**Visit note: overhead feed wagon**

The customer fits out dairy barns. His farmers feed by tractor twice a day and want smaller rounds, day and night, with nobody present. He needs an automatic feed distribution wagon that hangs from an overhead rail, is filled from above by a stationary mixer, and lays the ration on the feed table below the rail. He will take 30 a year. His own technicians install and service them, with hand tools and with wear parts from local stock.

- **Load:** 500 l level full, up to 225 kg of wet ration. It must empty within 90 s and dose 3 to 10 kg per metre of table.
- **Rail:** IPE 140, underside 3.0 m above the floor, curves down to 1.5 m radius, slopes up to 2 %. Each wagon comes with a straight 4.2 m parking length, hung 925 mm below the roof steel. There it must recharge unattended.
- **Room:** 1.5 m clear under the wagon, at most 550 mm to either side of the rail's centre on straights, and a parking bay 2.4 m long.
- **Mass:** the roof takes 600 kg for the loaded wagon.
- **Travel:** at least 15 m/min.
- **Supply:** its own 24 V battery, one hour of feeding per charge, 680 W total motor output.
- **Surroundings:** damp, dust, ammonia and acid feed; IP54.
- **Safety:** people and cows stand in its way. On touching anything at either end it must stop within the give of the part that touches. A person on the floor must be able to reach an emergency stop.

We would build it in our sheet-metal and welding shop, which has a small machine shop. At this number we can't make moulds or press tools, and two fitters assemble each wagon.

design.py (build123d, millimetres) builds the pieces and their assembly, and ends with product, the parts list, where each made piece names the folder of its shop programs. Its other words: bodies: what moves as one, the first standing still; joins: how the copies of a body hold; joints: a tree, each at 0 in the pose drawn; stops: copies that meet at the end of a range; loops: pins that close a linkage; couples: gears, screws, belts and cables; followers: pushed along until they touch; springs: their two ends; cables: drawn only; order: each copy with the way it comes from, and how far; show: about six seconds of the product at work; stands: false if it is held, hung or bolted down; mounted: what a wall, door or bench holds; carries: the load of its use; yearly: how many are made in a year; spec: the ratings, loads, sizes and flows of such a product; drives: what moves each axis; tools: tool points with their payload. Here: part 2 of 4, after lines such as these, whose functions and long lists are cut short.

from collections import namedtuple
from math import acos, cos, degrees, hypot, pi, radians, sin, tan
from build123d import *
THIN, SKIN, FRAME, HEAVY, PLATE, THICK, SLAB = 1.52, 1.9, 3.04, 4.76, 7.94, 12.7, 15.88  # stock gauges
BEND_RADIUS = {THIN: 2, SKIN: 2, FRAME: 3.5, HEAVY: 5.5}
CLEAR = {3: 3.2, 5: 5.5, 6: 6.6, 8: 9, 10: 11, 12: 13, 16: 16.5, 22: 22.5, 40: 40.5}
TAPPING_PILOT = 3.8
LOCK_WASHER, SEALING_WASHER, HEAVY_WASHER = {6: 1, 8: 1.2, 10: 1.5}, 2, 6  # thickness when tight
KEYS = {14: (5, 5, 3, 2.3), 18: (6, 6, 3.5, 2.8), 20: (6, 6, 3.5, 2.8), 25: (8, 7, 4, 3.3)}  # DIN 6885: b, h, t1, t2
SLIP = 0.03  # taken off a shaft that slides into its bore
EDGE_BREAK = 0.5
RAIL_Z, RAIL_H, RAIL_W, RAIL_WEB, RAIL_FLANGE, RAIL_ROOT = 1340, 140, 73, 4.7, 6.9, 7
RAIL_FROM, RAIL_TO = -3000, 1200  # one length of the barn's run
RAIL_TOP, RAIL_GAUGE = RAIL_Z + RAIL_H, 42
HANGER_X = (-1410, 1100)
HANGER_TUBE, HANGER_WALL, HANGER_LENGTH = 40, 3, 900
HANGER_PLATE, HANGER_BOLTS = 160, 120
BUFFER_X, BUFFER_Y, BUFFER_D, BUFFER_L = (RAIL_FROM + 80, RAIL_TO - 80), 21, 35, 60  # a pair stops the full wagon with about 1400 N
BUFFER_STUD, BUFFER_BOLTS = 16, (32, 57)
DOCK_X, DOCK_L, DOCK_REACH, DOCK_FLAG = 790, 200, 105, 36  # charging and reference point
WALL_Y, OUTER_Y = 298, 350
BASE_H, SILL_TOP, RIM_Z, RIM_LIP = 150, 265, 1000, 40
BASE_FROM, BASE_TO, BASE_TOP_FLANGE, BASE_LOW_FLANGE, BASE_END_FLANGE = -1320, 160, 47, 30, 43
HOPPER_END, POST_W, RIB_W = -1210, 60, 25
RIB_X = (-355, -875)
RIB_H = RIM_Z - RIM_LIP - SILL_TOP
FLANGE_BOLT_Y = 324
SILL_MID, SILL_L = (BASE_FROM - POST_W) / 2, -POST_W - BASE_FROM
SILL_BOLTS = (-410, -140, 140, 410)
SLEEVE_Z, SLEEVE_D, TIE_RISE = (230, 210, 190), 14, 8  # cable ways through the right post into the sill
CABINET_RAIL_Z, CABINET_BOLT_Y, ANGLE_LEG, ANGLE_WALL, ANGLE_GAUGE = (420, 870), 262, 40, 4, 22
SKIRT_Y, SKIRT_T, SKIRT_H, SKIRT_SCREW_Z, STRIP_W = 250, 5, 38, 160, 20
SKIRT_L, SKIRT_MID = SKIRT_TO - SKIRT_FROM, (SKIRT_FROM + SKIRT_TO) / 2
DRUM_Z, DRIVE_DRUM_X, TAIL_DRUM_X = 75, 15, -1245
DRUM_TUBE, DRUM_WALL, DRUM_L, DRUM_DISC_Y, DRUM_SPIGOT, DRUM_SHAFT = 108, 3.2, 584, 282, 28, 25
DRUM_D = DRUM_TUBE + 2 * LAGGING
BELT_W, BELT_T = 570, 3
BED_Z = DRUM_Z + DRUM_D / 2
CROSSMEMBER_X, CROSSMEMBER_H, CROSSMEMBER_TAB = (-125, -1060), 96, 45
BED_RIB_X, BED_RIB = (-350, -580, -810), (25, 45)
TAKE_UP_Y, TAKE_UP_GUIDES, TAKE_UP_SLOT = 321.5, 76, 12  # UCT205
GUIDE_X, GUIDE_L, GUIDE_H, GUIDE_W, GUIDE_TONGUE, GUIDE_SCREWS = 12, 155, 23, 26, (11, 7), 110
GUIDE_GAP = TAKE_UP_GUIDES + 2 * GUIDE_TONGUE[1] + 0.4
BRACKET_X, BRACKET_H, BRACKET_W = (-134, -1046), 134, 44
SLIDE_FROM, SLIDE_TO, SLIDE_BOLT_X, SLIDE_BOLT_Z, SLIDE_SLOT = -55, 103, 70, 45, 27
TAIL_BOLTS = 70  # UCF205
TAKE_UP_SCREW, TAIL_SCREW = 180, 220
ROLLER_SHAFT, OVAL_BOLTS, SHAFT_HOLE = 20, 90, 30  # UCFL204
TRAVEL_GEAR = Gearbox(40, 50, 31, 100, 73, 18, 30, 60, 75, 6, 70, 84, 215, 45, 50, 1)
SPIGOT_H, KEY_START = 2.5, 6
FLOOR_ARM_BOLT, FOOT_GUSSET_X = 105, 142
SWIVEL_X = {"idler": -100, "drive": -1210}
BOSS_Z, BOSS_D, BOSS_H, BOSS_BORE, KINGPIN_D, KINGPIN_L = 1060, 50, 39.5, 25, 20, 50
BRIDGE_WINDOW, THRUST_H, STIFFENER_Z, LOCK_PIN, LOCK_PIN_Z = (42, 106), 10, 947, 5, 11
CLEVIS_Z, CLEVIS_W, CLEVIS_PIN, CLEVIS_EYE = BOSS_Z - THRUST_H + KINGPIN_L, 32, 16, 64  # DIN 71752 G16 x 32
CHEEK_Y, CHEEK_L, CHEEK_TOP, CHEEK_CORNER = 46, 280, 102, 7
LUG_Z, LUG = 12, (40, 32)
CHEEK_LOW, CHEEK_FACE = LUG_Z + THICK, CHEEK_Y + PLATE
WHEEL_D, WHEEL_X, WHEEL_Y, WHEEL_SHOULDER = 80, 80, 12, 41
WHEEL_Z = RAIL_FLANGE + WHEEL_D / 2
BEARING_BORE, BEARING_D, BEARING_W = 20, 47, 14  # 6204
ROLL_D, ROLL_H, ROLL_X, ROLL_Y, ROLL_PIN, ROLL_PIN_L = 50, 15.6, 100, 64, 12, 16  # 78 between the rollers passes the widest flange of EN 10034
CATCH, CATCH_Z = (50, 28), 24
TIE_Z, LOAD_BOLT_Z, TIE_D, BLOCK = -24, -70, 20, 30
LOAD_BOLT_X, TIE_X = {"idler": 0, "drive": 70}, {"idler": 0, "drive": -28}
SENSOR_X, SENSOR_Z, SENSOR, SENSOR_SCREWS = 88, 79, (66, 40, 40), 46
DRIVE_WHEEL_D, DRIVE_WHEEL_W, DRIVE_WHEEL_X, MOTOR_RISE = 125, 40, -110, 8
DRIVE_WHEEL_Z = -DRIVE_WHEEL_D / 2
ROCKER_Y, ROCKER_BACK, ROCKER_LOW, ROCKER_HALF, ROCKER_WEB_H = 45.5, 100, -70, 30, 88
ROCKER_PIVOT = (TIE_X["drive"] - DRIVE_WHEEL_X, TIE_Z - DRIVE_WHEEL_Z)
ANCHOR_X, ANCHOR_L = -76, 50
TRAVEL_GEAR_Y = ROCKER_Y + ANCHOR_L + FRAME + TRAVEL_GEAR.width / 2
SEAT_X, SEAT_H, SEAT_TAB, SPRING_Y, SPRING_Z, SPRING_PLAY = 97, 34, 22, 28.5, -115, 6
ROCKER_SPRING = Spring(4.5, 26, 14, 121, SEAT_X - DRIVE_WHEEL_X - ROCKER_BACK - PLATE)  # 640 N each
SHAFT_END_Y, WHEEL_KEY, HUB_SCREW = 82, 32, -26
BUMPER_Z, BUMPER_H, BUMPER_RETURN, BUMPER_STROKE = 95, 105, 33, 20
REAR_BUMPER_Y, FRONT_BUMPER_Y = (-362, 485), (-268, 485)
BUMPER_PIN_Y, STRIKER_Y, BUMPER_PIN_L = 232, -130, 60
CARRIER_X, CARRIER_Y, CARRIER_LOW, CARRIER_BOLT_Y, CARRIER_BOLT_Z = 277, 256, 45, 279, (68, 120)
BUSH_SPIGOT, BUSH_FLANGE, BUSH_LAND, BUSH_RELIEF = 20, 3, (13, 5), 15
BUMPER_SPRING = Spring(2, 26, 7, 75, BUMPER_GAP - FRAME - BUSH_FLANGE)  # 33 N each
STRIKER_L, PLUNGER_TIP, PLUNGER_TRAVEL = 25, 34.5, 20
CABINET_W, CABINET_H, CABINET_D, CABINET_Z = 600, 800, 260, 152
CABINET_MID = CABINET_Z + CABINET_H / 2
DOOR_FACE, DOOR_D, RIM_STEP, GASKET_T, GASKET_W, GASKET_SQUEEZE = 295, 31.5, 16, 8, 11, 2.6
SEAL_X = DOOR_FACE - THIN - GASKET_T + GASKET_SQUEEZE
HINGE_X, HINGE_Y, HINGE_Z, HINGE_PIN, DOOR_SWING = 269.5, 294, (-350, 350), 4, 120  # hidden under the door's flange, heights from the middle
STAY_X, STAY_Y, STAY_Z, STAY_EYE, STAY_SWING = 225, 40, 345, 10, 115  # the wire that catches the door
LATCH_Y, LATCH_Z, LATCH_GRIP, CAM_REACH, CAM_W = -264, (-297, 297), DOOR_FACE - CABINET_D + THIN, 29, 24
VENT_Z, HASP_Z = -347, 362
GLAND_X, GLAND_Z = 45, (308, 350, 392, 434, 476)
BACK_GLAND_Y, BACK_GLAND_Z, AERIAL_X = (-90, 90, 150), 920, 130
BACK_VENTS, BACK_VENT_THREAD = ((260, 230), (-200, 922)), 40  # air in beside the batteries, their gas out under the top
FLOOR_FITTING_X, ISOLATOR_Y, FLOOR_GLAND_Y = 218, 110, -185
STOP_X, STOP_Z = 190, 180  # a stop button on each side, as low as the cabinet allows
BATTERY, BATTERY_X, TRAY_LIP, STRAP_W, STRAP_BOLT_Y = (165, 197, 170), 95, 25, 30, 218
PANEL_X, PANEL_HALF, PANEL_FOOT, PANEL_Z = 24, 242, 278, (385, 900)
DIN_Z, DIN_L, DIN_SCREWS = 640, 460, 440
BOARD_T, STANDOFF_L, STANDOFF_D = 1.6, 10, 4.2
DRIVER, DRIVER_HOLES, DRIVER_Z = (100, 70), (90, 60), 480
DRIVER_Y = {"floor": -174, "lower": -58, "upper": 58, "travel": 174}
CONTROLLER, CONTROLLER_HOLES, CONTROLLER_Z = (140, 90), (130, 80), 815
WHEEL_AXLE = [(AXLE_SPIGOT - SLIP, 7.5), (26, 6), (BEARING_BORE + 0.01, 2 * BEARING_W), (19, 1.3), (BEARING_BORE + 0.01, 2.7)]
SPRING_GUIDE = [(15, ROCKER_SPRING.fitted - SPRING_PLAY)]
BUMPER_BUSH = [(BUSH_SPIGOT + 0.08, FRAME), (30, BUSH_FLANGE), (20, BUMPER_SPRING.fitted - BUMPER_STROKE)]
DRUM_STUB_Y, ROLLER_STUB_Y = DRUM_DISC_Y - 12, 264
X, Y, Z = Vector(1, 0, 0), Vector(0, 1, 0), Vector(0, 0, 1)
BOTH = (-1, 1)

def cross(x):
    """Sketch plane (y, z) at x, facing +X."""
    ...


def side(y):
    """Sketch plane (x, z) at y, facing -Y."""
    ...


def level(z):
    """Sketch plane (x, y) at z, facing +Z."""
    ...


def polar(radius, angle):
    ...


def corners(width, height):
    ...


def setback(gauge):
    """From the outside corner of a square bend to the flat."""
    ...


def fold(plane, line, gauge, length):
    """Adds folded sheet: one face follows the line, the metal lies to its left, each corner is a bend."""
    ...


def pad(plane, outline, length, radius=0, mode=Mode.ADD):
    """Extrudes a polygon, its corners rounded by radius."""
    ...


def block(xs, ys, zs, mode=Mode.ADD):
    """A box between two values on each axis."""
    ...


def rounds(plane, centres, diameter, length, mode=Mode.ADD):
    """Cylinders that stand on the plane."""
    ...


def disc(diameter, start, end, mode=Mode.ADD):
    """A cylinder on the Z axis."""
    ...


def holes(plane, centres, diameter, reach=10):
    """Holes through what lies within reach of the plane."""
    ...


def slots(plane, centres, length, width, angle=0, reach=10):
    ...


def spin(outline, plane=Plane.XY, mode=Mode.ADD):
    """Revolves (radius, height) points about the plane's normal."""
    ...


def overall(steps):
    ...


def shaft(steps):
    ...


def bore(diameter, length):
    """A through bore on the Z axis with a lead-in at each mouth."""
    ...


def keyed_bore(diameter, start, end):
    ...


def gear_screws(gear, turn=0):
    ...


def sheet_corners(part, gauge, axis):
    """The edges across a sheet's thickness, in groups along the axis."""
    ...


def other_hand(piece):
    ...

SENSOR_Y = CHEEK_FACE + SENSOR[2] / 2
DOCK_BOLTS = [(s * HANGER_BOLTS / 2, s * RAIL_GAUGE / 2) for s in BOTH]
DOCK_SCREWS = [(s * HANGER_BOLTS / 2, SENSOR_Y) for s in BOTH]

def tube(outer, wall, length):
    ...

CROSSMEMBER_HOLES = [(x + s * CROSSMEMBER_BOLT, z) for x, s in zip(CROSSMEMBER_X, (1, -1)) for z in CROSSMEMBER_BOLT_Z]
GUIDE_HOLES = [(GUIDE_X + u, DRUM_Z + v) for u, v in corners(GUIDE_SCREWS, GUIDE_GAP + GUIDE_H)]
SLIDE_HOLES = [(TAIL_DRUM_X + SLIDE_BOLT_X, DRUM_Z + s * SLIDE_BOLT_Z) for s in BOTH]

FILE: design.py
def bumper_bar(start, end):
    back, top, corner = FRAME - BUMPER_RETURN, BUMPER_H / 2, setback(FRAME) + 1
    with BuildPart() as part:
        fold(level(-top), [(back, start), (FRAME, start), (FRAME, end), (back, end)], FRAME, BUMPER_H - corner)
        fold(side(end - corner), [(FRAME, 0), (FRAME, top), (back, top)], FRAME, end - start - 2 * corner)
        holes(cross(0), [(s * BUMPER_PIN_Y, 0) for s in BOTH], 10.2)
        holes(cross(0), [(STRIKER_Y, 0)], CLEAR[8])
    return part.part


def make_rear_bumper():
    return bumper_bar(*REAR_BUMPER_Y)


def make_front_bumper():
    return other_hand(bumper_bar(*FRONT_BUMPER_Y))


def make_bumper_bush():
    """Guides the pin on a short land only, so that a bar struck at one end tilts and doesn't jam."""
    r, deep = BUSH_RELIEF / 2, overall(BUMPER_BUSH) - BUSH_LAND[1]
    with BuildPart() as part:
        shaft(BUMPER_BUSH)
        bore(BUSH_LAND[0], overall(BUMPER_BUSH))
        spin([(0, 0), (r + EDGE_BREAK, 0), (r, EDGE_BREAK), (r, deep), (0, deep + r * tan(radians(20)))], mode=Mode.SUBTRACT)
    return part.part


def make_bumper_spring():
    return tube(BUMPER_SPRING.outer, BUMPER_SPRING.wire, BUMPER_SPRING.fitted)


# ---------------------------------------------------------------- cabinet

CABINET_BOLTS = [(s * CABINET_BOLT_Y, z) for s in BOTH for z in CABINET_RAIL_Z]
STRAP_BOLTS = [(BATTERY_X, s * STRAP_BOLT_Y) for s in BOTH]
STANDOFFS = ([(y + u, DRIVER_Z + v) for y in DRIVER_Y.values() for u, v in corners(*DRIVER_HOLES)]
             + [(u, CONTROLLER_Z + v) for u, v in corners(*CONTROLLER_HOLES)])


def make_cabinet_shell():
    """Back and sides, about the middle of the back; a stepped rim presses into the door's gasket."""
    half, rim, high = CABINET_W / 2, CABINET_W / 2 - RIM_STEP, CABINET_H / 2 - THIN
    right = [(SEAL_X, rim), (CABINET_D, rim), (CABINET_D, half), (0, half)]
    with BuildPart() as part:
        fold(level(-high), right + [(x, -y) for x, y in right[::-1]], THIN, 2 * high)
        for s in BOTH:
            block((CABINET_D - 5, DOOR_FACE), (-rim - 3, rim + 3), (s * (CABINET_H / 2 - RIM_STEP), s * high), Mode.SUBTRACT)
        holes(cross(0), [(y, z - CABINET_MID) for y, z in CABINET_BOLTS], CLEAR[8])
        holes(cross(0), [(y, BACK_GLAND_Z - CABINET_MID) for y in BACK_GLAND_Y], CLEAR[16])
        holes(cross(0), [(y, z - CABINET_MID) for y, z in BACK_VENTS], CLEAR[BACK_VENT_THREAD])
        holes(side(half), [(GLAND_X, z - CABINET_MID) for z in GLAND_Z], CLEAR[16])
        for s in BOTH:
            holes(side(s * half), [(STOP_X, STOP_Z - CABINET_MID)], CLEAR[22])
    return part.part


def cabinet_lid():
    # The seam weld runs all round and fills the slits and bend reliefs at the front corners; they are drawn open
    half, rim, flat = CABINET_W / 2, CABINET_W / 2 - RIM_STEP, CABINET_D - setback(THIN) - 1
    block((0, flat), (-half, half), (0, THIN))
    fold(side(rim + 2.7), [(flat, 0), (CABINET_D, 0), (CABINET_D, RIM_STEP), (SEAL_X, RIM_STEP)], THIN, 2 * (rim + 2.7))
    for s in BOTH:
        block((flat, DOOR_FACE), (s * (rim - THIN - 0.3), s * half), (RIM_STEP - 2.5, 2 * RIM_STEP), Mode.SUBTRACT)
        block((flat, CABINET_D), (s * (rim + 3.7), s * half), (0, THIN))


def make_cabinet_top():
    with BuildPart() as part:
        cabinet_lid()
        holes(level(0), [(AERIAL_X, 0)], CLEAR[16])
    return part.part


def make_cabinet_floor():
    with BuildPart() as part:
        cabinet_lid()
        holes(level(0), STRAP_BOLTS, CLEAR[8])
        holes(level(0), [(FLOOR_FITTING_X, ISOLATOR_Y)], CLEAR[22])  # IEC 60947-5-1, 22 mm
        holes(level(0), [(FLOOR_FITTING_X, FLOOR_GLAND_Y)], CLEAR[16])
    return part.part


def make_door():
    """About the middle of its face."""
    wide, high, corner = CABINET_W / 2, CABINET_H / 2, setback(THIN) + 0.5
    with BuildPart() as part:
        fold(level(corner - high), [(-DOOR_D, -wide), (0, -wide), (0, wide), (-DOOR_D, wide)], THIN, 2 * (high - corner))
        fold(side(wide - corner), [(-DOOR_D, -high), (0, -high), (0, high), (-DOOR_D, high)], THIN, 2 * (wide - corner))
        block((-DOOR_D, HINGE_X + HINGE_PIN - DOOR_FACE), (HINGE_Y - HINGE_PIN, wide - corner), (-high, high), Mode.SUBTRACT)  # ways for the hinge pins
        holes(cross(0), [(LATCH_Y, z) for z in LATCH_Z], CLEAR[22])
        holes(cross(0), [(LATCH_Y, VENT_Z)], CLEAR[16])
        holes(cross(0), [(0, HASP_Z)], CLEAR[5])
    return part.part


def make_door_gasket():
    wide, high = (size - 2 * RIM_STEP + 1 for size in (CABINET_W, CABINET_H))
    with BuildPart() as part:
        with BuildSketch():
            RectangleRounded(wide + GASKET_W, high + GASKET_W, 6)
            RectangleRounded(wide - GASKET_W, high - GASKET_W, 3, mode=Mode.SUBTRACT)
        extrude(amount=GASKET_T)
    return part.part


def make_door_tab():
    width, below, above, out = 22, 14, 32, 20
    with BuildPart() as part:
        fold(side(width / 2), [(out, above), (0, above), (0, -below)], FRAME, width)
        fillet(sheet_corners(part, FRAME, Axis.X)[-1], 4)
        holes(cross(0), [(0, 0)], CLEAR[5])
    return part.part


def make_stay_eye():
    with BuildPart() as part:
        with BuildSketch() as outline:
            Polygon((-30, 0), (30, 0), (0, 2 * STAY_EYE + 2), align=None)
            fillet(outline.vertices().sort_by(Axis.Y)[-1], 10)
        extrude(amount=FRAME / 2, both=True)
        holes(level(0), [(0, STAY_EYE)], 6)
    return part.part


def make_latch_cam():
    """Its bent wing leads under the cabinet's rim and draws the door onto the gasket."""
    half, flat, wing, ramp, relief = CAM_W / 2, 3.5, 14, 20, 3
    rise = polar(wing, -ramp)
    with BuildPart() as part:
        disc(CAM_W, 0, FRAME)
        block((-half - relief, 0), (-half, 0), (0, FRAME))
        fold(cross(-CAM_REACH), [(-half, 0), (flat, 0), (flat + rise[0], rise[1])], FRAME, CAM_REACH - half - relief)
        Box(8.2, 8.2, 2 * FRAME, mode=Mode.SUBTRACT)  # the latch's 8 mm square
    return part.part


def make_mounting_plate():
    low, high = PANEL_Z
    right = [(0, PANEL_FOOT), (0, PANEL_HALF), (PANEL_X - SKIN - THIN - SEALING_WASHER, PANEL_HALF)]
    with BuildPart() as part:
        fold(level(low), right + [(x, -y) for x, y in right[::-1]], SKIN, high - low)
        holes(cross(0), CABINET_BOLTS, CLEAR[8])
        holes(cross(PANEL_X), STANDOFFS, STANDOFF_D)
        holes(cross(PANEL_X), [(s * DIN_SCREWS / 2, DIN_Z) for s in BOTH], TAPPING_PILOT)
    return part.part


def make_battery_tray():
    half, length = BATTERY[0] / 2 + SKIN + BEND_RADIUS[SKIN], 2 * STRAP_BOLT_Y + 30
    with BuildPart() as part:
        fold(side(length / 2), [(-half, TRAY_LIP), (-half, 0), (half, 0), (half, TRAY_LIP)], SKIN, length)
        holes(level(0), [(0, y) for _, y in STRAP_BOLTS], CLEAR[8])
    return part.part


STRAP_HALF, STRAP_RISE = (size + GASKET_T - GASKET_SQUEEZE for size in BATTERY[1:])


def make_battery_pad():
    with BuildPart() as part:
        with BuildSketch():
            RectangleRounded(STRAP_W, BATTERY[2] - 30, 3)
        extrude(amount=GASKET_T)
    return part.part


def make_battery_strap():
    left = [(-STRAP_BOLT_Y - 15, 0), (-STRAP_HALF, 0), (-STRAP_HALF, STRAP_RISE)]
    with BuildPart() as part:
        fold(cross(-STRAP_W / 2), left + [(-y, z) for y, z in left[::-1]], SKIN, STRAP_W)
        holes(level(0), [(0, y) for _, y in STRAP_BOLTS], CLEAR[8])
    return part.part


BOARD_CORNER = 3


def circuit_board(size, screws):
    with BuildPart() as part:
        with BuildSketch():
            RectangleRounded(*size, BOARD_CORNER)
        extrude(amount=BOARD_T)
        holes(level(0), corners(*screws), CLEAR[3])
    return part.part


def make_driver_board():
    return circuit_board(DRIVER, DRIVER_HOLES)


def make_controller_board():
    return circuit_board(CONTROLLER, CONTROLLER_HOLES)


# ---------------------------------------------------------------- standard parts

HEXAGON = {5: (8, 3.5, 4.7), 6: (10, 4, 5.2), 8: (13, 5.3, 6.8), 10: (16, 6.4, 8.4), 12: (18, 7.5, 10.8), 16: (24, 10, 14.8)}  # flats, head, nut


def hexagon(flats, start, end, mode=Mode.ADD):
    pad(level(start), [polar(flats / 2 / cos(pi / 6), 60 * k) for k in range(6)], end - start, mode=mode)


def shank(size, length, top=0):
    spin([(0, top), (size / 2, top), (size / 2, top - length + 0.6), (size / 2 - 0.6, top - length), (0, top - length)])


def make_hex_bolt(size, length):
    flats, head, _ = HEXAGON[size]
    with BuildPart() as part:
        hexagon(flats, 0, head)
        shank(size, length)
    return part.part


def make_button_screw(size, length):
    head, high, key = {5: (9.5, 2.75, 3), 6: (10.5, 3.3, 4), 8: (14, 4.4, 5)}[size]
    with BuildPart() as part:
        disc(head, 0, high)
        fillet(part.edges().sort_by(Axis.Z)[-1], 0.8 * high)
        shank(size, length)
        hexagon(key, 0.4 * high, high, Mode.SUBTRACT)
    return part.part


def make_cap_screw(length):
    with BuildPart() as part:
        disc(8.5, 0, 5)
        shank(5, length)
        hexagon(4, 2.25, 5, Mode.SUBTRACT)
    return part.part


def pan_head(diameter, high):
    spin([(0, 0), (diameter / 2, 0), (diameter / 2, 0.55 * high), (0.33 * diameter, high), (0, high)])
    for turn in (0, 90):
        slots(level(high), [(0, 0)], diameter / 2, diameter / 9, turn, high / 2)


def make_pan_screw():
    with BuildPart() as part:
        pan_head(5.6, 2.4)
        shank(3, 6)
    return part.part


def make_tapping_screw():
    with BuildPart() as part:
        pan_head(9.1, 4)
        spin([(0, 0), (2.4, 0), (2.4, -9.2), (0.5, -13), (0, -13)])
    return part.part


def make_set_screw():
    with BuildPart() as part:
        shank(6, 6)
        hexagon(3, -2.3, 0, Mode.SUBTRACT)
    return part.part


SHOULDER_SCREWS = {12: (18, 9, 6, 10, 16), 20: (30, 14, 10, 16, 22)}  # ISO 7379: head, its height, key, thread, its length


def make_shoulder_screw(size, length):
    head, high, key, thread, thread_l = SHOULDER_SCREWS[size]
    with BuildPart() as part:
        disc(head, 0, high)
        disc(size - SLIP, -length, 0)
        shank(thread, thread_l, -length)
        hexagon(key, high / 2, high, Mode.SUBTRACT)
    return part.part


def make_kingpin():
    # Kingpin and clevis are cross-drilled together once tight; both are listed as bought with the hole
    screw = make_shoulder_screw(KINGPIN_D, KINGPIN_L)
    with BuildPart() as part:
        add(screw)
        holes(side(0), [(0, -KINGPIN_L - LOCK_PIN_Z)], LOCK_PIN)
    return part.part


def make_nut(size, high=None, flats=None):
    high = high or HEXAGON[size][2]
    with BuildPart() as part:
        hexagon(flats or HEXAGON[size][0], 0, high)
        disc(size, 0, high, Mode.SUBTRACT)
    return part.part


def make_lock_nut(size):
    flats, _, high = HEXAGON[size]
    top = high + 0.3 * size
    with BuildPart() as part:
        hexagon(flats, 0, high)
        spin([(0, high), (0.47 * flats, high), (0.4 * flats, top), (0, top)])
        disc(size, 0, top, Mode.SUBTRACT)
    return part.part


def make_washer(inside, outside, thickness):
    return tube(outside, (outside - inside) / 2, thickness)


def make_circlip(groove, outside, thickness):
    with BuildPart() as part:
        rounds(level(0), [(0, -0.5)], outside, thickness)
        disc(groove, 0, thickness, Mode.SUBTRACT)
        block((-1.5, 1.5), (0, outside), (0, thickness), Mode.SUBTRACT)
    return part.part


def make_key(diameter, length):
    """As it lies in a shaft along Z, from z = 0."""
    width, high, depth, _ = KEYS[diameter]
    with BuildPart() as part:
        with BuildSketch(side(diameter / 2 - depth + high)):
            with Locations((0, length / 2)):
                SlotOverall(length, width, rotation=90)
        extrude(amount=high)
    return part.part


def make_wheel_bearing_inner():
    return make_washer(BEARING_BORE, 28.6, BEARING_W)


def make_wheel_bearing_outer():
    return make_washer(28.7, BEARING_D, BEARING_W)


def make_thrust_ring(inside):
    return make_washer(inside, 35, THRUST_H / 2)


def make_clevis():
    half, slot = CLEVIS_W / 2, CLEVIS_PIN / 2 + 0.1
    with BuildPart() as part:
        block((-half, half), (-half, half), (24, 83))
        chamfer(part.edges().filter_by(Axis.X).group_by(Axis.Z)[-1], 7)
        disc(26, 0, 24)
        block((-slot, slot), (-half, half), (CLEVIS_EYE - 32, 83), Mode.SUBTRACT)
        holes(cross(0), [(0, CLEVIS_EYE)], CLEVIS_PIN, half)
        disc(16, 0, CLEVIS_EYE - 32, Mode.SUBTRACT)
        holes(side(0), [(0, LOCK_PIN_Z)], LOCK_PIN, half)
    return part.part


# ---------------------------------------------------------------- bought units

def make_rail():
    with BuildPart() as part:
        with BuildSketch(cross(RAIL_FROM)) as section:
            with Locations((0, RAIL_H / 2)):
                Rectangle(RAIL_WEB, RAIL_H)
                with GridLocations(0, RAIL_H - RAIL_FLANGE, 1, 2):
                    Rectangle(RAIL_W, RAIL_FLANGE)
            fillet(section.vertices().filter_by_position(Axis.X, -RAIL_WEB, RAIL_WEB), RAIL_ROOT)
        extrude(amount=RAIL_TO - RAIL_FROM)
        holes(level(RAIL_H), [(x + u, v) for x in HANGER_X for u, v in corners(HANGER_BOLTS, RAIL_GAUGE)] + [(DOCK_X + u, v) for u, v in DOCK_BOLTS], CLEAR[8])
        holes(side(0), [(x + end * u, WHEEL_Z) for x, end in zip(BUFFER_X, BOTH) for u in BUFFER_BOLTS], CLEAR[8])
    return part.part


def make_rail_buffer():
    with BuildPart() as part:
        disc(BUFFER_D, 0, BUFFER_L)
        fillet(part.edges().sort_by(Axis.Z)[-1], 3)
        shank(8, BUFFER_STUD)
    return part.part


def make_belt():
    span = DRIVE_DRUM_X - TAIL_DRUM_X
    with BuildPart() as part:
        with BuildSketch(side(0)):
            SlotCenterToCenter(span, DRUM_D + 2 * BELT_T)
            SlotCenterToCenter(span, DRUM_D, mode=Mode.SUBTRACT)
        extrude(amount=BELT_W / 2, both=True)
    return part.part


Insert = namedtuple("Insert", "bore ring race back front screw")  # about the plane of the balls
UC204, UC205 = Insert(20, 30, 38, -12.7, 18.3, 14.2), Insert(25, 35, 43, -14.3, 19.8, 15.7)
OVAL_RISE, SQUARE_RISE = 15, 16  # balls above the mounting face


def make_insert(insert):
    """Inner ring and balls of a housed bearing, with its set screw's hole toward +X."""
    with BuildPart() as part:
        disc(insert.ring, insert.back, insert.front)
        disc(insert.race, -4, 4)
        disc(insert.bore, insert.back, insert.front, Mode.SUBTRACT)
        rounds(cross(0), [(0, insert.screw)], 6, insert.ring, Mode.SUBTRACT)
    return part.part


def raceway(insert, rise):
    disc(insert.ring + 0.1, rise - 20, rise + 20, Mode.SUBTRACT)
    disc(insert.race + 0.06, rise - 4.03, rise + 4.03, Mode.SUBTRACT)
    disc(insert.race + 6, rise + 8, rise + 20, Mode.SUBTRACT)


def make_oval_housing():
    waist, ear = 30, 11.5
    slant = degrees(acos((waist - ear) / (OVAL_BOLTS / 2)))
    (a, b), (c, d) = polar(waist, slant), polar(ear, slant)
    with BuildPart() as part:
        with BuildSketch():
            Circle(waist)
            with PolarLocations(OVAL_BOLTS / 2, 2):
                Circle(ear)
                Polygon((a - OVAL_BOLTS / 2, -b), (c, -d), (c, d), (a - OVAL_BOLTS / 2, b), align=None)
        extrude(amount=11)
        spin([(0, 11), (waist - 1, 11), (waist - 2, 23.5), (waist - 4, 25.5), (0, 25.5)])
        rounds(side(waist + 6), [(0, 17)], 6, 12)  # grease nipple
        raceway(UC204, OVAL_RISE)
        holes(level(0), [(s * OVAL_BOLTS / 2, 0) for s in BOTH], 12, 11)
    return part.part


def make_square_housing():
    with BuildPart() as part:
        with BuildSketch():
            RectangleRounded(95, 95, 12)
        extrude(amount=13)
        spin([(0, 13), (35, 13), (33, 25), (31, 27), (0, 27)])
        rounds(side(42), [(0, 19)], 6, 12)  # grease nipple
        raceway(UC205, SQUARE_RISE)
        holes(level(0), corners(TAIL_BOLTS, TAIL_BOLTS), 12, 13)
    return part.part


TAKE_UP_END, TAKE_UP_WINDOW = -62, (-52, -36)  # UCT205, from the shaft


def make_take_up_housing():
    with BuildPart() as part:
        with BuildSketch():
            Circle(35)
            RectangleRounded(51, 89, 3)
        extrude(amount=12, both=True)
        pad(level(-16), [(TAKE_UP_END, -25.5), (-28, -25.5), (-28, 25.5), (TAKE_UP_END, 25.5)], 32, 5)
        for s in BOTH:
            block((-30, 30), (s * TAKE_UP_GUIDES / 2, s * 50), (-TAKE_UP_SLOT / 2, TAKE_UP_SLOT / 2), Mode.SUBTRACT)
        block(TAKE_UP_WINDOW, (-16, 16), (-16, 16), Mode.SUBTRACT)
        holes(cross(TAKE_UP_END), [(0, 0)], 19, 11)
        raceway(UC205, 0)
    return part.part


def make_drive_wheel_hub():
    half, rim = DRIVE_WHEEL_W / 2, DRIVE_WHEEL_D / 2 - 12
    with BuildPart() as part:
        spin([(0, -32), (17, -32), (17, -6), (rim - 6, -6), (rim - 6, -half), (rim, -half), (rim, half), (rim - 6, half), (rim - 6, 6), (17, 6), (17, half), (0, half)])
        keyed_bore(ROLLER_SHAFT, -32, half)
        rounds(cross(0), [(0, HUB_SCREW)], 6, 20, Mode.SUBTRACT)
    return part.part


def make_drive_wheel_tyre():
    with BuildPart() as part:
        Cylinder(DRIVE_WHEEL_D / 2, DRIVE_WHEEL_W)
        fillet(part.edges().filter_by(GeomType.CIRCLE), 3)
        Hole(DRIVE_WHEEL_D / 2 - 12)
    return part.part


def worm_axis(gear):
    """A gearmotor's output lies on Z; its worm and motor lie along X, on the +Y side."""
    return Plane((0, gear.centres, 0), x_dir=Y, z_dir=X)


def make_gear_case(gear):
    half, face, top, worm = gear.length / 2, gear.width / 2, gear.centres + gear.top, gear.centres / 4
    outline = [(-half, -gear.foot), (half, -gear.foot), (half, top), (-half, top)]
    lugs = [(s * (half - 8), y) for s in BOTH for y in (8 - gear.foot, top - 8)]
    with BuildPart() as part:
        pad(level(7 - face), [(0.9 * x, y - 4 if y > 0 else y + 4) for x, y in outline], gear.width - 14, 6)
        for k in range(5):
            pad(level(7 - face + k * (gear.width - 18) / 4), outline, 4, 8)  # cooling ribs
        rounds(level(1 - face), lugs, 15, gear.width - 2)
        disc(gear.circle + 12, -face, face)
        disc(gear.spigot, -face - SPIGOT_H, face + SPIGOT_H)
        spin([(0, -half - 1), (2 * worm, -half - 1), (2 * worm, gear.input - 7), (gear.motor_d / 2 + 3, gear.input - 7),
              (gear.motor_d / 2 + 3, gear.input), (0, gear.input)], worm_axis(gear))
        holes(level(0), lugs, 6.5, face)
        disc(gear.hub + 0.06, -gear.width, gear.width, Mode.SUBTRACT)
        disc(2 * (gear.centres - worm) + 3, -10.05, 10.05, Mode.SUBTRACT)
        spin([(0, 8 - half), (5.03, 8 - half), (5.03, -21), (worm + 1, -21), (worm + 1, 21), (5.03, 21), (5.03, gear.input), (0, gear.input)], worm_axis(gear), Mode.SUBTRACT)
        for s in BOTH:
            holes(level(s * face), gear_screws(gear), gear.screw, 14)
    return part.part


def make_gear_output(gear):
    """Worm wheel on its hollow shaft."""
    end = gear.width / 2 + SPIGOT_H
    with BuildPart() as part:
        disc(gear.hub, -end, end)
        disc(1.5 * gear.centres - 0.4, -10, 10)
        keyed_bore(gear.bore, -end, end)
    return part.part


def motor_lead(gear):
    """Where the cable enters the motor."""
    return Vector(gear.input + gear.motor_l - 14, gear.centres + gear.lead * (gear.motor_d / 2 + 8), 0)


def make_motor(gear):
    r, front, back = gear.motor_d / 2, gear.input, gear.input + gear.motor_l
    cap = back - gear.motor_l / 4
    with BuildPart() as part:
        spin([(5.5, front), (r, front), (r, front + 10), (r - 1.5, front + 10), (r - 1.5, cap), (r, cap), (r, back - 3), (r - 3, back), (12, back), (12, back + 3),
              (0, back + 3), (0, back - 6), (5.03, back - 6), (5.03, cap), (0.7 * r, cap), (0.7 * r, front + 12), (5.5, front + 12)], worm_axis(gear))
        rounds(side(motor_lead(gear).Y), [(motor_lead(gear).X, 0)], 15, 12 * gear.lead)
    return part.part


def make_rotor(gear):
    """Armature, shaft and worm."""
    worm, iron, start, back = gear.centres / 4, 0.35 * gear.motor_d - 0.6, 8.05 - gear.length / 2, gear.input + gear.motor_l
    first, last = gear.input + 16, back - gear.motor_l / 4 - 4
    with BuildPart() as part:
        spin([(0, start), (5, start), (5, -20), (worm, -20), (worm, 20), (5, 20), (5, first), (iron, first), (iron, last - 14), (10, last - 14), (10, last), (5, last),
              (5, back - 6.05), (0, back - 6.05)], worm_axis(gear))
    return part.part


def make_limit_switch():
    with BuildPart() as part:
        with BuildSketch():
            RectangleRounded(31, 31, 3)
        extrude(amount=-55)
        disc(12, 0, 13)
        disc(6.1, -8, 13, Mode.SUBTRACT)
        disc(9.2, -11 - PLUNGER_TRAVEL, -8, Mode.SUBTRACT)
    return part.part


def make_switch_plunger():
    with BuildPart() as part:
        disc(6, -11, PLUNGER_TIP)
        disc(9, -11, -8)
    return part.part


def sensor_block(high):
    length, low, depth = SENSOR[0], -SENSOR[1] / 2, SENSOR[2]
    pad(level(-depth / 2), [(-length / 2, low), (length / 2, low), (length / 2, low + high), (-length / 2, low + high)], depth, 3)
    rounds(cross(-length / 2 - 14), [(0, 0)], 14, 14)  # plug
    holes(level(0), [(s * SENSOR_SCREWS / 2, 0) for s in BOTH], CLEAR[5], depth)


def make_reference_sensor():
    with BuildPart() as part:
        sensor_block(SENSOR[1])
    return part.part


COLLECTOR_H, SHOE_H, SHOE_PITCH, CHARGE_PLATE_H, CHARGE_BAR_H = 50, 13, 22, 12, 6


def make_collector():
    with BuildPart() as part:
        sensor_block(COLLECTOR_H)
    return part.part


def contact(length, width, high):
    with BuildPart() as part:
        pad(side(width / 2), [(-length / 2, 0), (length / 2, 0), (length / 2, 2), (length / 2 - 18, high), (18 - length / 2, high), (-length / 2, 2)], width)
    return part.part


def make_collector_shoe():
    # The shoes spring out 4 further; they are drawn fixed, at the height that the dock presses them to
    return contact(58, 10, SHOE_H)


def make_charging_bar():
    return contact(DOCK_L - 10, 14, CHARGE_BAR_H)


def make_charging_plate():
    with BuildPart() as part:
        block((-DOCK_L / 2, DOCK_L / 2), (-25, 25), (-CHARGE_PLATE_H, 0))
        holes(level(0), [(x, 0) for x, _ in DOCK_SCREWS], 6, CHARGE_PLATE_H)
    return part.part


HINGE_TAIL = (-7, 2)  # the corner of the door leaf that meets the stop


def make_hinge_frame_leaf():
    rim = CABINET_W / 2 - RIM_STEP - HINGE_Y
    near, far = (Vector(x, HINGE_TAIL[1]).rotate(Axis.Z, DOOR_SWING) for x in (-4.5, HINGE_TAIL[0]))
    with BuildPart() as part:
        disc(8, -25, 25)
        pad(level(-25), [(near.X, 0), near, far, (far.X, rim), (14, rim), (14, rim + 3), (3, 0)], 50)
        disc(8.6, -10.3, 10.3, Mode.SUBTRACT)
        disc(HINGE_PIN, -25, 25, Mode.SUBTRACT)
    return part.part


def make_hinge_door_leaf():
    with BuildPart() as part:
        disc(8, -10, 10)
        block((HINGE_TAIL[0], 14), (HINGE_TAIL[1], CABINET_W / 2 - THIN - HINGE_Y), (-10, 10))
        disc(HINGE_PIN + 0.3, -10, 10, Mode.SUBTRACT)
    return part.part


def make_hinge_pin():
    with BuildPart() as part:
        shank(HINGE_PIN, 50, 25)
    return part.part


def sector(radius, start, end):
    return [(0, 0), *(polar(radius, angle) for angle in range(start, end + 1, 15))]


def make_latch_housing():
    with BuildPart() as part:
        with BuildSketch():
            RectangleRounded(30, 50, 4)
        extrude(amount=6)
        disc(22, 0.1 - LATCH_GRIP, 0)
        disc(14.1, -LATCH_GRIP, 0, Mode.SUBTRACT)
        disc(17.1, 0, 6, Mode.SUBTRACT)
        pad(level(0.9), sector(11.5, 0, 120), 2.2, mode=Mode.SUBTRACT)  # a quarter turn for the insert's peg
    return part.part


def make_latch_insert():
    end = -LATCH_GRIP - FRAME
    with BuildPart() as part:
        disc(17, 0, 5)
        disc(14, -LATCH_GRIP, 0)
        pad(level(1), sector(11, 0, 30), 2)
        block((-4, 4), (-4, 4), (end, -LATCH_GRIP))
        slots(level(5), [(0, 0)], 13, 3, 90, 2)
        disc(5, end, end + 10, Mode.SUBTRACT)
    return part.part


def make_gland():
    with BuildPart() as part:
        disc(16, -8, 0)
        hexagon(19, 0, 3.5)
        spin([(0, 3.5), (7.6, 3.5), (7.6, 5.5), (10.6, 5.5), (10.6, 19), (7.6, 25), (0, 25)])
        disc(9.2, -8, 25, Mode.SUBTRACT)
    return part.part


def make_vent_plug():
    with BuildPart() as part:
        disc(22, 0, 7)
        fillet(part.edges().sort_by(Axis.Z)[-1], 3)
        disc(16, -10, 0)
        disc(8, -10, 4, Mode.SUBTRACT)
        holes(cross(0), [(0, 2.2)], 2.5, 12)
    return part.part


def make_labyrinth_vent():
    """Air passes under the cap's skirt, over the neck and through the bore; four ribs carry the cap."""
    with BuildPart() as part:
        disc(BACK_VENT_THREAD, -10, 0)
        hexagon(46, 0, 4)
        disc(37, 4, 20)
        spin([(25.5, 11), (27, 11), (27, 30), (0, 30), (0, 28.5), (25.5, 28.5)])
        with BuildSketch(level(11)):
            with PolarLocations(22, 4):
                Rectangle(8, 1.5)
        extrude(amount=9)
        disc(32, -10, 20, Mode.SUBTRACT)
    return part.part


def make_aerial():
    with BuildPart() as part:
        disc(50, 0, 15)
        fillet(part.edges().sort_by(Axis.Z)[-1], 8)
        disc(16, -10, 0)
    return part.part


def make_cable_sleeve():
    with BuildPart() as part:
        spin([(5, 3), (9, 3), (9, 0), (SLEEVE_D / 2, 0), (SLEEVE_D / 2, -POST_W - 5), (5, -POST_W - 5)])
    return part.part


def make_cable_tie():
    """With its base; the cable runs along X."""
    with BuildPart() as part:
        pad(level(0), [(-14, -10), (14, -10), (14, 10), (-14, 10)], 4, 2)
        rounds(cross(-2.4), [(0, TIE_RISE)], 10, 4.8)
        holes(cross(0), [(0, TIE_RISE)], 7.4)
    return part.part


def make_stop_button():
    with BuildPart() as part:
        spin([(0, -14), (11, -14), (11, 0), (15, 0), (15, 10), (10, 10), (10, 18), (20, 18), (20, 27), (14, 32), (0, 33)])
    return part.part


def make_isolator_knob():
    with BuildPart() as part:
        disc(22, -14, 0)
        disc(48, 0, 12)
        with BuildSketch(level(12)):
            SlotOverall(46, 12)
        extrude(amount=18)
    return part.part


def make_switch_block(width, high):
    """The contacts behind a panel button or knob."""
    with BuildPart() as part:
        with BuildSketch():
            RectangleRounded(width, width, 6)
        extrude(amount=high)
        disc(22, 0, 14, Mode.SUBTRACT)
    return part.part


POST_AT, POST_H = (60, 72), 10


def make_battery():
    depth, length, high = BATTERY
    with BuildPart() as part:
        with BuildSketch():
            RectangleRounded(depth, length, 5)
        extrude(amount=high)
        fillet(part.edges().group_by(Axis.Z)[-1], 3)
        rounds(level(high), [(POST_AT[0], s * POST_AT[1]) for s in BOTH], 16, POST_H)
    return part.part


def make_din_rail():
    """EN 60715 TH 35 x 7.5."""
    half = [(13.5, 0), (13.5, 6.5), (17.5, 6.5), (17.5, 7.5), (12.5, 7.5), (12.5, 1)]
    with BuildPart() as part:
        pad(cross(-DIN_L / 2), half + [(-y, z) for y, z in half[::-1]], DIN_L)
        holes(level(0), [(s * DIN_SCREWS / 2, 0) for s in BOTH], CLEAR[5])
    return part.part


MODULE_H, TERMINAL_RISE, STOP_BLOCK_H, ISOLATOR_H = 84, 30, 45, 50


def make_din_module(width, depth):
    """A device that clips on the top-hat rail, with its terminals in the front of the upper and lower shoulders."""
    half = [(17.6, 7.5), (17.6, 6.45), (16.9, 6.45), (17.8, 3), (19.2, 3), (19.2, 20), (21, 20), (21, 7.5), (MODULE_H / 2, 7.5), (MODULE_H / 2, 48), (22, 48), (22, depth)]
    with BuildPart() as part:
        pad(cross(-width / 2), half + [(-y, z) for y, z in half[::-1]], width)
        with BuildSketch(level(48)):
            with GridLocations(11, 64, max(1, int(width // 11)), 2):
                Circle(3.5)
        extrude(amount=-6, mode=Mode.SUBTRACT)
    return part.part


# ---------------------------------------------------------------- where each copy goes, and in which order

PLACES, BODIES, JOINS, JOINTS, COUPLES, SPRINGS, STOPS, FOLLOWERS = {}, {"rail": []}, [], [], [], [], [], []
HUNG = Rot(0, 0, -90)


def barn(vector):
    """A point or direction of the wagon in the barn's axes."""
    return [round(v, 6) + 0.0 for v in (HUNG * Pos(Vector(vector))).position]


def on(point, way=Z, across=None):
    """A place whose Z axis points that way."""
    return Plane(Vector(point), x_dir=across or (Y if abs(way.X) > 0.9 else X), z_dir=way).location


def outward(place):
    return place.z_axis.direction


def spot(place, *point):
    return (place * Pos(*point)).position


def hand(s):
    """Turns a piece of the right side round to the left."""
    return Rot(0, 0, 0 if s > 0 else 180)


def put(body, piece, places, way=None, travel=60):
    """Places copies of a piece on a body, and gives the step that fits them (along their own Z, unless a way is given)."""
    places, known = places if isinstance(places, list) else [places], PLACES.setdefault(piece, [])
    names = [f"{piece}-{len(known) + k + 1}" for k in range(len(places))]
    known += places
    BODIES.setdefault(body, []).extend(names)
    return {"put": names, "from": barn(way or outward(places[0])), "travel": travel}


def by_way_of(step, *moves):
    """The step with several straight moves, from its place outward."""
    return {"put": step["put"], "path": [barn(move) for move in moves]}


def unit(*steps):
    """The parts of one bought unit go in together."""
    return {**steps[0], "put": [name for step in steps for name in step["put"]]}


def group(name, steps, way, travel):
    return [{"group": name, "steps": steps}, {"put": ["@" + name], "from": barn(way), "travel": travel}]


def join(how, step, *others):
    JOINS.extend([a, b, how] for a in step["put"] for other in others for b in other["put"])
    return step


def first(step):
    return step["put"][0]


def joint(name, parent, point, axis, kind="hinge", moves=None, **more):
    JOINTS.append({"name": name, "type": kind, "on": parent, "moves": moves or name, "at": barn(point), "axis": barn(axis), **more})


def bolted(body, size, length, heads, way, grip, reach=0):
    """Bolts whose heads face that way, and their lock nuts."""
    return [put(body, f"Bolt M{size}x{length}", [on(head, way) for head in heads], travel=length + 2),
            put(body, f"Lock nut M{size}", [on(Vector(head) - way * grip, -way) for head in heads], travel=reach or length - grip + 2)]


def locked(body, size, length, places, travel=60, screw="Bolt"):
    """Bolts or button screws into tapped holes, on ribbed lock washers."""
    return [put(body, f"Lock washer M{size}", places, travel=travel), put(body, f"{screw} M{size}x{length}", [place * Pos(0, 0, LOCK_WASHER[size]) for place in places], travel=travel)]

def cable_ties(host, points, way, along):
    return join("glue", put("wagon", "Cable tie", [on(point, way, along) for point in points], travel=20), {"put": [host]})


# Roller pins and the button, cap and set screws that have no lock washer go in with threadlocker, which the joins have no word for
def set_screw(body, place, diameter, height):
    """Bears on the shaft from the hub's +X side."""
    return put(body, "Set screw M6x6", place * on(((diameter - SLIP) / 2 + 6, 0, height), X), travel=7)


def gearmotor(name, gear, place, out, fixed, turning, arm):
    """Key, gearmotor with its torque arm, and the end screw; out is +1 if the shaft's free end lies on the gearbox's +Z."""
    rotor, end, way = turning + " rotor", gear.width / 2 + SPIGOT_H, outward(place) * out
    along = place if out > 0 else place * Rot(0, 180, 0)
    parts = [put(fixed, f"{name} gearbox", place), put(fixed, f"{name} motor", place), put(turning, f"{name} worm wheel", place), put(rotor, f"{name} rotor", place)]
    joint(rotor, fixed, spot(place, 0, gear.centres, 0), place.x_axis.direction)
    COUPLES.append({"follows": rotor, "drive": turning, "ratio": gear.ratio, "between": [first(parts[3]), first(parts[2])], "unit": True})
    screws = [along * on((u, v, -gear.width / 2 - FRAME), -Z) for u, v in gear_screws(gear)]
    return [put(turning, f"{name} key", along * Pos(0, 0, KEY_START - end), place.y_axis.direction, 8),
            *group(turning + " gearmotor", [unit(*parts), arm, *locked(fixed, gear.screw, 16, screws, 20, "Button screw")], way, 120),
            put(turning, "End washer", along * Pos(0, 0, end)),
            *locked(turning, 6, 16, [along * Pos(0, 0, end + 3)])]


def fit_rail():
    bars = [on((DOCK_X, SENSOR_Y + s * SHOE_PITCH / 2, RAIL_TOP - CHARGE_PLATE_H), -Z) for s in BOTH]
    steps = [put("rail", "Rail", Pos(0, 0, RAIL_Z)), put("rail", "Dock plate", Pos(DOCK_X, 0, RAIL_TOP)),
             *bolted("rail", 8, 25, [(DOCK_X + u, v, RAIL_TOP - RAIL_FLANGE) for u, v in DOCK_BOLTS], -Z, RAIL_FLANGE + FRAME),
             unit(put("rail", "Charging plate", Pos(DOCK_X, SENSOR_Y, RAIL_TOP), -Z), put("rail", "Charging bar", bars)),
             put("rail", "Button screw M6x12", [Pos(DOCK_X + u, v, RAIL_TOP + FRAME) for u, v in DOCK_SCREWS])]
    for k, x in enumerate(HANGER_X):
        post = put("rail", "Hanger tube", Pos(x, 0, RAIL_TOP + THICK))
        plates = [join("weld", put("rail", "Hanger plate", Pos(x, 0, z), way), post) for z, way in ((RAIL_TOP, -Z), (RAIL_TOP + THICK + HANGER_LENGTH, Z))]
        steps += group(f"rail hanger {k + 1}", [post, *plates], Z, 30)
        steps += bolted("rail", 8, 30, [(x + u, v, RAIL_TOP - RAIL_FLANGE) for u, v in corners(HANGER_BOLTS, RAIL_GAUGE)], -Z, RAIL_FLANGE + THICK)
    return steps


def fit_buffers():
    steps, z = [], RAIL_Z + WHEEL_Z
    for x, end in zip(BUFFER_X, BOTH):
        for s in BOTH:
            place = on((x, s * RAIL_WEB / 2, z), Z * (end * s), X * end)
            steps += [put("rail", "Buffer bracket", place, Y * s), put("rail", "Rail buffer", place * on((0, BUFFER_Y, 0), -X)),
                      put("rail", "Lock nut M8", place * on((HEAVY, BUFFER_Y, 0), X))]
        steps += bolted("rail", 8, 25, [(x + end * u, -RAIL_WEB / 2 - HEAVY, z) for u in BUFFER_BOLTS], -Y, RAIL_WEB + 2 * HEAVY)
    return steps


def trolley_origin(kind):
    return Vector(SWIVEL_X[kind] - LOAD_BOLT_X[kind], 0, RAIL_Z)


def fit_cheek(kind, s, hanger=()):
    """One cheek with its two running wheels and two guide rollers; a hanger that is welded to it goes on before them."""
    body, origin, out = kind + " trolley", trolley_origin(kind), Y * s
    cheek = put(body, f"{kind.capitalize()} cheek", on(origin + Y * (CHEEK_FACE if s > 0 else -CHEEK_Y), -Y))
    steps = [cheek,
             join("weld", put(body, "Guide lug", [Pos(origin + (u * ROLL_X, s * CHEEK_Y, LUG_Z)) * hand(s) for u in BOTH], out), cheek),
             join("weld", put(body, "Drop catch", Pos(origin + (0, s * CHEEK_Y, CATCH_Z)) * hand(s), -out), cheek), *hanger]
    for u in BOTH:
        number = len(PLACES.get("Running wheel", [])) + 1
        turning, guide, centre = f"wheel {number}", f"guide roller {number}", origin + (u * WHEEL_X, 0, WHEEL_Z)
        wheel = put(turning, "Running wheel", on(centre + out * WHEEL_Y, out))
        axle = put(body, "Wheel axle", on(centre + out * (CHEEK_Y + WHEEL_AXLE[0][1]), -out), out)
        seats = [on(centre + out * (WHEEL_Y + k * BEARING_W), out) for k in (1, 0)]
        bearings = [unit(join("press", put(turning, "Wheel bearing outer", seat, -out), wheel), join("press", put(body, "Wheel bearing inner", seat), axle)) for seat in seats]
        clip = put(body, "Circlip 20", on(centre + out * WHEEL_Y, -out), travel=10)
        pin = on(origin + (u * ROLL_X, s * ROLL_Y, LUG_Z - ROLL_PIN_L), -Z)
        # The bearings are pressed onto the axle by their inner rings, then into the wheel by their outer rings
        steps += [*group(turning, [wheel, *group(f"axle {number}", [axle, *bearings, clip], -out, 60)], -out, 20),
                  put(body, "Washer M10", on(centre + out * CHEEK_FACE, out)),
                  *locked(body, 10, 20, [on(centre + out * (CHEEK_FACE + 2), out)]),
                  put(guide, "Guide roller", Pos(pin.position), out),
                  put(body, "Roller pin", pin, travel=34)]
        joint(turning, body, centre + out * (WHEEL_Y + BEARING_W), Y)
        joint(guide, body, pin.position, Z)
    return steps


DRIVE_AXIS = trolley_origin("drive") + (DRIVE_WHEEL_X, 0, DRIVE_WHEEL_Z)
MOTOR_WAY = X.rotate(Axis.Y, -MOTOR_RISE)
TRAVEL_GEAR_PLACE = on(DRIVE_AXIS - Y * TRAVEL_GEAR_Y, Y, MOTOR_WAY)


def fit_rocker():
    """The drive wheel, on the rocker that presses it up against the rail."""
    axis, wheel = DRIVE_AXIS, on(DRIVE_AXIS, -Y, -MOTOR_WAY)
    web = put("rocker", "Rocker web", on(axis + (ROCKER_BACK, 0, ROCKER_LOW + ROCKER_WEB_H / 2), X))
    steps = [web, join("weld", put("rocker", "Rocker arm", [on(axis + Y * y, -Y) for y in (PLATE - ROCKER_Y, ROCKER_Y)], -X), web),
             unit(put("drive wheel", "Drive wheel hub", wheel, -X, 170), put("drive wheel", "Drive wheel tyre", wheel)),
             *group("drive shaft", [put("drive wheel", "Drive shaft", wheel * Pos(0, 0, -SHAFT_END_Y)),
                                    put("drive wheel", "Wheel key", wheel * Pos(0, 0, -WHEEL_KEY / 2), wheel.y_axis.direction)], -Y, 140),
             set_screw("drive wheel", wheel, ROLLER_SHAFT, HUB_SCREW)]
    for s in BOTH:
        seat = on(axis + Y * (s * ROCKER_Y), Y * s)
        ring = on(spot(seat, 0, 0, OVAL_RISE), Y * s, -Z)
        steps += [unit(put("rocker", "Oval bearing housing", seat, travel=140), put("drive wheel", "Oval bearing insert", ring)),
                  put("rocker", "Lock nut M10", [seat * on((u * OVAL_BOLTS / 2, 0, -PLATE), -Z) for u in BOTH], -Z, 90),
                  put("rocker", "Washer M10", [seat * Pos(u * OVAL_BOLTS / 2, 0, 11) for u in BOTH]),
                  put("rocker", "Bolt M10x35", [seat * Pos(u * OVAL_BOLTS / 2, 0, 13) for u in BOTH]),
                  set_screw("drive wheel", ring, UC204.bore, UC204.screw)]
    # The springs also follow the tyre's wear, past 0; the range starts at the new tyre
    joint("rocker", "drive trolley", axis + (ROCKER_PIVOT[0], 0, ROCKER_PIVOT[1]), -Y, range=[0, ROCKER_SWING])
    joint("drive wheel", "rocker", axis, -Y)
    COUPLES.append({"follows": "drive wheel", "drive": "travel", "ratio": degrees(2 / DRIVE_WHEEL_D), "between": ["Drive wheel tyre-1", "Rail-1"], "friction": True})
    return steps


def fit_travel_drive():
    anchor = DRIVE_AXIS + (ANCHOR_X, -ROCKER_Y, 0)
    plate = put("rocker", "Travel torque plate", on(DRIVE_AXIS - Y * (ROCKER_Y + ANCHOR_L), -Y), Y)
    return [put("rocker", "Anchor spacer", on(anchor, -Y)), *gearmotor("Travel", TRAVEL_GEAR, TRAVEL_GEAR_PLACE, -1, "rocker", "drive wheel", plate),
            put("rocker", "Washer M10", on(anchor - Y * (ANCHOR_L + FRAME), -Y)), put("rocker", "Lock nut M10", on(anchor + Y * PLATE, Y), -X),
            put("rocker", "Bolt M10x80", on(anchor - Y * (ANCHOR_L + FRAME + 2), -Y), travel=85)]


ROCKER_SWING = round(degrees(SPRING_PLAY / (TIE_Z - SPRING_Z + SPRING_GUIDE[0][0] / 2 - EDGE_BREAK)), 1)


def sprung(step, seats, fixed, moving, spring):
    SPRINGS.extend({"copy": name, "from": [fixed, barn(seat.position)], "to": [moving, barn(spot(seat, 0, 0, spring.fitted))]} for name, seat in zip(step["put"], seats))
    return step


def fit_spring_pack():
    """The guides and springs go in after their seat, on both sides of the tongue."""
    body, middle = "drive trolley", trolley_origin("drive") + (SEAT_X, 0, SPRING_Z)
    seats = [on(middle + Y * (s * SPRING_Y), -X) for s in BOTH]
    return [put(body, "Spring seat", on(middle, X), -Y, 100), put(body, "Spring guide", seats),
            *locked(body, 8, 20, [on(seat.position + X * PLATE, X) for seat in seats]),
            sprung(put(body, "Rocker spring", seats, travel=100), seats, body, "rocker", ROCKER_SPRING)]


def fit_trolley(kind):
    body, origin = kind + " trolley", trolley_origin(kind)
    load, tie = origin + (LOAD_BOLT_X[kind], 0, LOAD_BOLT_Z), origin + (TIE_X[kind], 0, TIE_Z)
    load_block = put(body, "Load block", on(load, Y))
    tongue = join("weld", put(body, "Hanger tongue", on((SWIVEL_X[kind], 0, CLEVIS_Z + CLEVIS_EYE), X), -Z), load_block)
    hanger = group(kind + " hanger", [load_block, tongue], -X, 150)
    if kind == "drive":
        # The drive force would turn a load block that is only clamped, so this one is welded to the right cheek
        steps = [*fit_cheek(kind, 1, hanger), *fit_spring_pack()]
        join("weld", load_block, steps[0])
    else:
        steps = [*fit_cheek(kind, 1), *hanger]
    steps += [put(body, "Tie spacer", on(tie + Y * CHEEK_Y, -Y)), *(group("rocker", fit_rocker(), -Y, 140) if kind == "drive" else [])]
    steps += group(kind + " cheek", fit_cheek(kind, -1), -Y, 150)
    steps += bolted(body, 16, 130, [load - Y * CHEEK_FACE], -Y, 2 * CHEEK_FACE)
    steps += [put(body, "Washer M12", on(tie + Y * (s * CHEEK_FACE), Y * s)) for s in BOTH] + bolted(body, 12, 130, [tie - Y * (CHEEK_FACE + 2.5)], -Y, 2 * CHEEK_FACE + 5)
    if kind == "idler":
        left, right = (origin + (SENSOR_X, s * SENSOR_Y, SENSOR_Z) for s in BOTH)
        shoes = [Pos(right + (0, s * SHOE_PITCH / 2, COLLECTOR_H - SENSOR[1] / 2)) for s in BOTH]
        steps += [put(body, "Reference sensor", on(left, -Y)), unit(put(body, "Collector", on(right, -Y), Y), put(body, "Collector shoe", shoes)),
                  *(put(body, "Cap screw M5x45", [on(centre + (u * SENSOR_SCREWS / 2, s * SENSOR[2] / 2, 0), Y * s) for u in BOTH]) for centre, s in zip((left, right), BOTH))]
    else:
        steps += fit_travel_drive()
    return steps


def fit_base_side(s):
    """A base channel with its take-up, tail bearing and tension screws."""
    out, web, line = Y * s, WALL_Y + FRAME, Vector(0, s * TAKE_UP_Y, DRUM_Z)
    channel = put("wagon", "Base channel " + ("right" if s > 0 else "left"), Pos(0, s * WALL_Y, 0))
    brackets = put("wagon", "Tension bracket", [on((x + PLATE / 2, s * web, DRUM_Z), X * s, out) for x in BRACKET_X], out)
    gusset = [join("weld", put("wagon", "Foot gusset", on((FOOT_GUSSET_X, web, DRUM_Z), X), Y), channel)] if s > 0 else []
    weld_nuts = put("wagon", "Weld nut M8", [on((x, s * WALL_Y, z), -out) for x, z in SLIDE_HOLES])
    take_up, tail = on(line + X * DRIVE_DRUM_X, out), on((TAIL_DRUM_X, s * web, DRUM_Z), out)
    slide = put("wagon", "Tail slide", tail)
    lug = join("weld", put("wagon", "Slide lug", on((TAIL_DRUM_X + SLIDE_TO - PLATE / 2, s * (web + THICK), DRUM_Z), X, out), out), slide)
    return [channel, join("weld", brackets, channel), *gusset, join("weld", weld_nuts, channel),
            *group(f"take-up {s:+}", [unit(put("wagon", "Take-up housing", take_up), put("floor", "Take-up insert", take_up)),
                                      put("wagon", "Take-up guide", [on((GUIDE_X, s * web, DRUM_Z + v * GUIDE_GAP / 2), out, X * (-s * v)) for v in BOTH], X, 120)], out, 60),
            *locked("wagon", 8, 16, [on((x, s * WALL_Y, z), -out) for x, z in GUIDE_HOLES], screw="Button screw"),
            *group(f"tail slide {s:+}", [slide, lug], out, 60),
            put("wagon", "Washer M8", [on((x, s * (web + THICK), z), out) for x, z in SLIDE_HOLES]),
            *locked("wagon", 8, 25, [on((x, s * (web + THICK + 1.6), z), out) for x, z in SLIDE_HOLES]),
            unit(put("wagon", "Square bearing housing", tail * Pos(0, 0, THICK)), put("tail drum", "Square bearing insert", tail * Pos(0, 0, THICK + SQUARE_RISE) * Rot(0, 0, 180))),
            *locked("wagon", 10, 25, [tail * Pos(u, v, THICK + 13) for u, v in corners(TAIL_BOLTS, TAIL_BOLTS)]),
            put("wagon", "Heavy washer M12", [on(line + X * (DRIVE_DRUM_X + x), way) for x, way in ((TAKE_UP_END, -X), (TAKE_UP_WINDOW[0], X))], out),
            put("wagon", "Thin nut M12", on(line + X * (DRIVE_DRUM_X + TAKE_UP_WINDOW[0] + HEAVY_WASHER), X, Z), out),
            put("wagon", "Nut M12", [on(line + X * x, -X, Z) for x in (*BRACKET_X, DRIVE_DRUM_X + TAKE_UP_END - HEAVY_WASHER)] + [on(line + X * (x + PLATE), X, Z) for x in BRACKET_X], out),
            put("wagon", f"Bolt M12x{TAKE_UP_SCREW}", on(line + X * (DRIVE_DRUM_X + TAKE_UP_WINDOW[1] - 1 - TAKE_UP_SCREW), -X), travel=TAKE_UP_SCREW),
            put("wagon", f"Bolt M12x{TAIL_SCREW}", on(line + X * (TAIL_DRUM_X + SLIDE_TO + TAIL_SCREW), X), travel=TAIL_SCREW)]


def fit_drum(body, x, right_stub):
    shell = put(body, "Drum tube", on((x, -DRUM_L / 2, DRUM_Z), Y))
    steps = [shell]
    for s, stub in zip(BOTH, ("Drum stub", right_stub)):
        end = put(body, "Drum disc", on((x, s * (DRUM_DISC_Y - PLATE), DRUM_Z), Y * s))
        steps += group(f"{body} end {s:+}", [join("weld", end, shell), join("weld", put(body, stub, on((x, s * DRUM_STUB_Y, DRUM_Z), Y * s, -X)), end)], Y * s, 40)
    steps.append({"put": join("glue", put(body, "Drum lagging", PLACES["Drum tube"][-1]), shell)["put"], "in_place": "wound"})
    joint(body, "wagon", (x, 0, DRUM_Z), -Y)
    return group(body + " weldment", steps, -Y, 170)


def fit_base():
    bed = put("wagon", "Bed", Pos(0, 0, BED_Z))
    bed_frame = [bed, join("weld", put("wagon", "Crossmember", [Pos(x, 0, BED_Z - SKIN) * hand(s) for x, s in zip(CROSSMEMBER_X, (1, -1))], -Z), bed),
                 join("weld", put("wagon", "Bed rib", [Pos(x, 0, BED_Z - SKIN) for x in BED_RIB_X], -Z), bed)]
    steps = [*fit_base_side(1), *group("bed", bed_frame, -Y, 60), *fit_drum("floor", DRIVE_DRUM_X, "Drum drive stub"), *fit_drum("tail drum", TAIL_DRUM_X, "Drum stub"),
             *group("left base side", fit_base_side(-1), -Y, 100)]
    for s in BOTH:
        steps += bolted("wagon", 8, 16, [(x, s * (WALL_Y + FRAME), z) for x, z in CROSSMEMBER_HOLES], Y * s, FRAME + SKIN, 50)
    steps += [set_screw(body, ring, UC205.bore, UC205.screw) for body, piece in (("floor", "Take-up insert"), ("tail drum", "Square bearing insert")) for ring in PLACES[piece]]
    belt = put("wagon", "Belt", Pos((DRIVE_DRUM_X + TAIL_DRUM_X) / 2, 0, DRUM_Z))
    COUPLES.append({"follows": "tail drum", "drive": "floor", "between": ["Drum lagging-2", "Drum lagging-1"], "belt": "Belt-1"})
    return [*steps, {"put": belt["put"], "in_place": "threaded"}, put("wagon", "Bumper carrier", Pos(BASE_TO, 0, 0), X),
            *bolted("wagon", 8, 20, [(BASE_TO + FRAME, s * CARRIER_BOLT_Y, z) for s in BOTH for z in CARRIER_BOLT_Z], X, 2 * FRAME)]


def fit_hopper_side(s):
    """Stitch-welded with MIG."""
    name, out, y = "right" if s > 0 else "left", Y * s, s * WALL_Y
    wall, sill = put("wagon", "Side wall " + name, Pos(0, y, 0)), put("wagon", "Sill", Pos(SILL_MID, y, BASE_H) * hand(s))
    nuts = join("weld", put("wagon", "Weld nut M8", [Pos(SILL_MID + x, s * FLANGE_BOLT_Y, BASE_H + SKIN) for x in SILL_BOLTS], travel=20), sill)
    return [wall, *group(name + " sill", [join("weld", sill, wall), nuts], out, 60),
            join("weld", put("wagon", "Post " + name, Pos(0, y, BASE_H), X, 70), wall, sill),
            join("weld", put("wagon", "Rib", [on((x, y, SILL_TOP + RIB_H / 2), Z * s) for x in RIB_X], out), wall, sill),
            join("weld", put("wagon", "End rib " + name, Pos(HOPPER_END, y, SILL_TOP), out), wall, sill),
            join("weld", put("wagon", "Skirt carrier", Pos(SKIRT_MID, y, 0) * hand(s), -out), wall)]


def fit_skirt(name, place, screws):
    return [put("wagon", name + " skirt", place, travel=20), put("wagon", name + " clamp strip", place * Pos(0, 0, SKIRT_T), travel=20),
            put("wagon", "Tapping screw", [place * Pos(x, 0, SKIRT_T + SKIN) for x in screws], travel=20)]
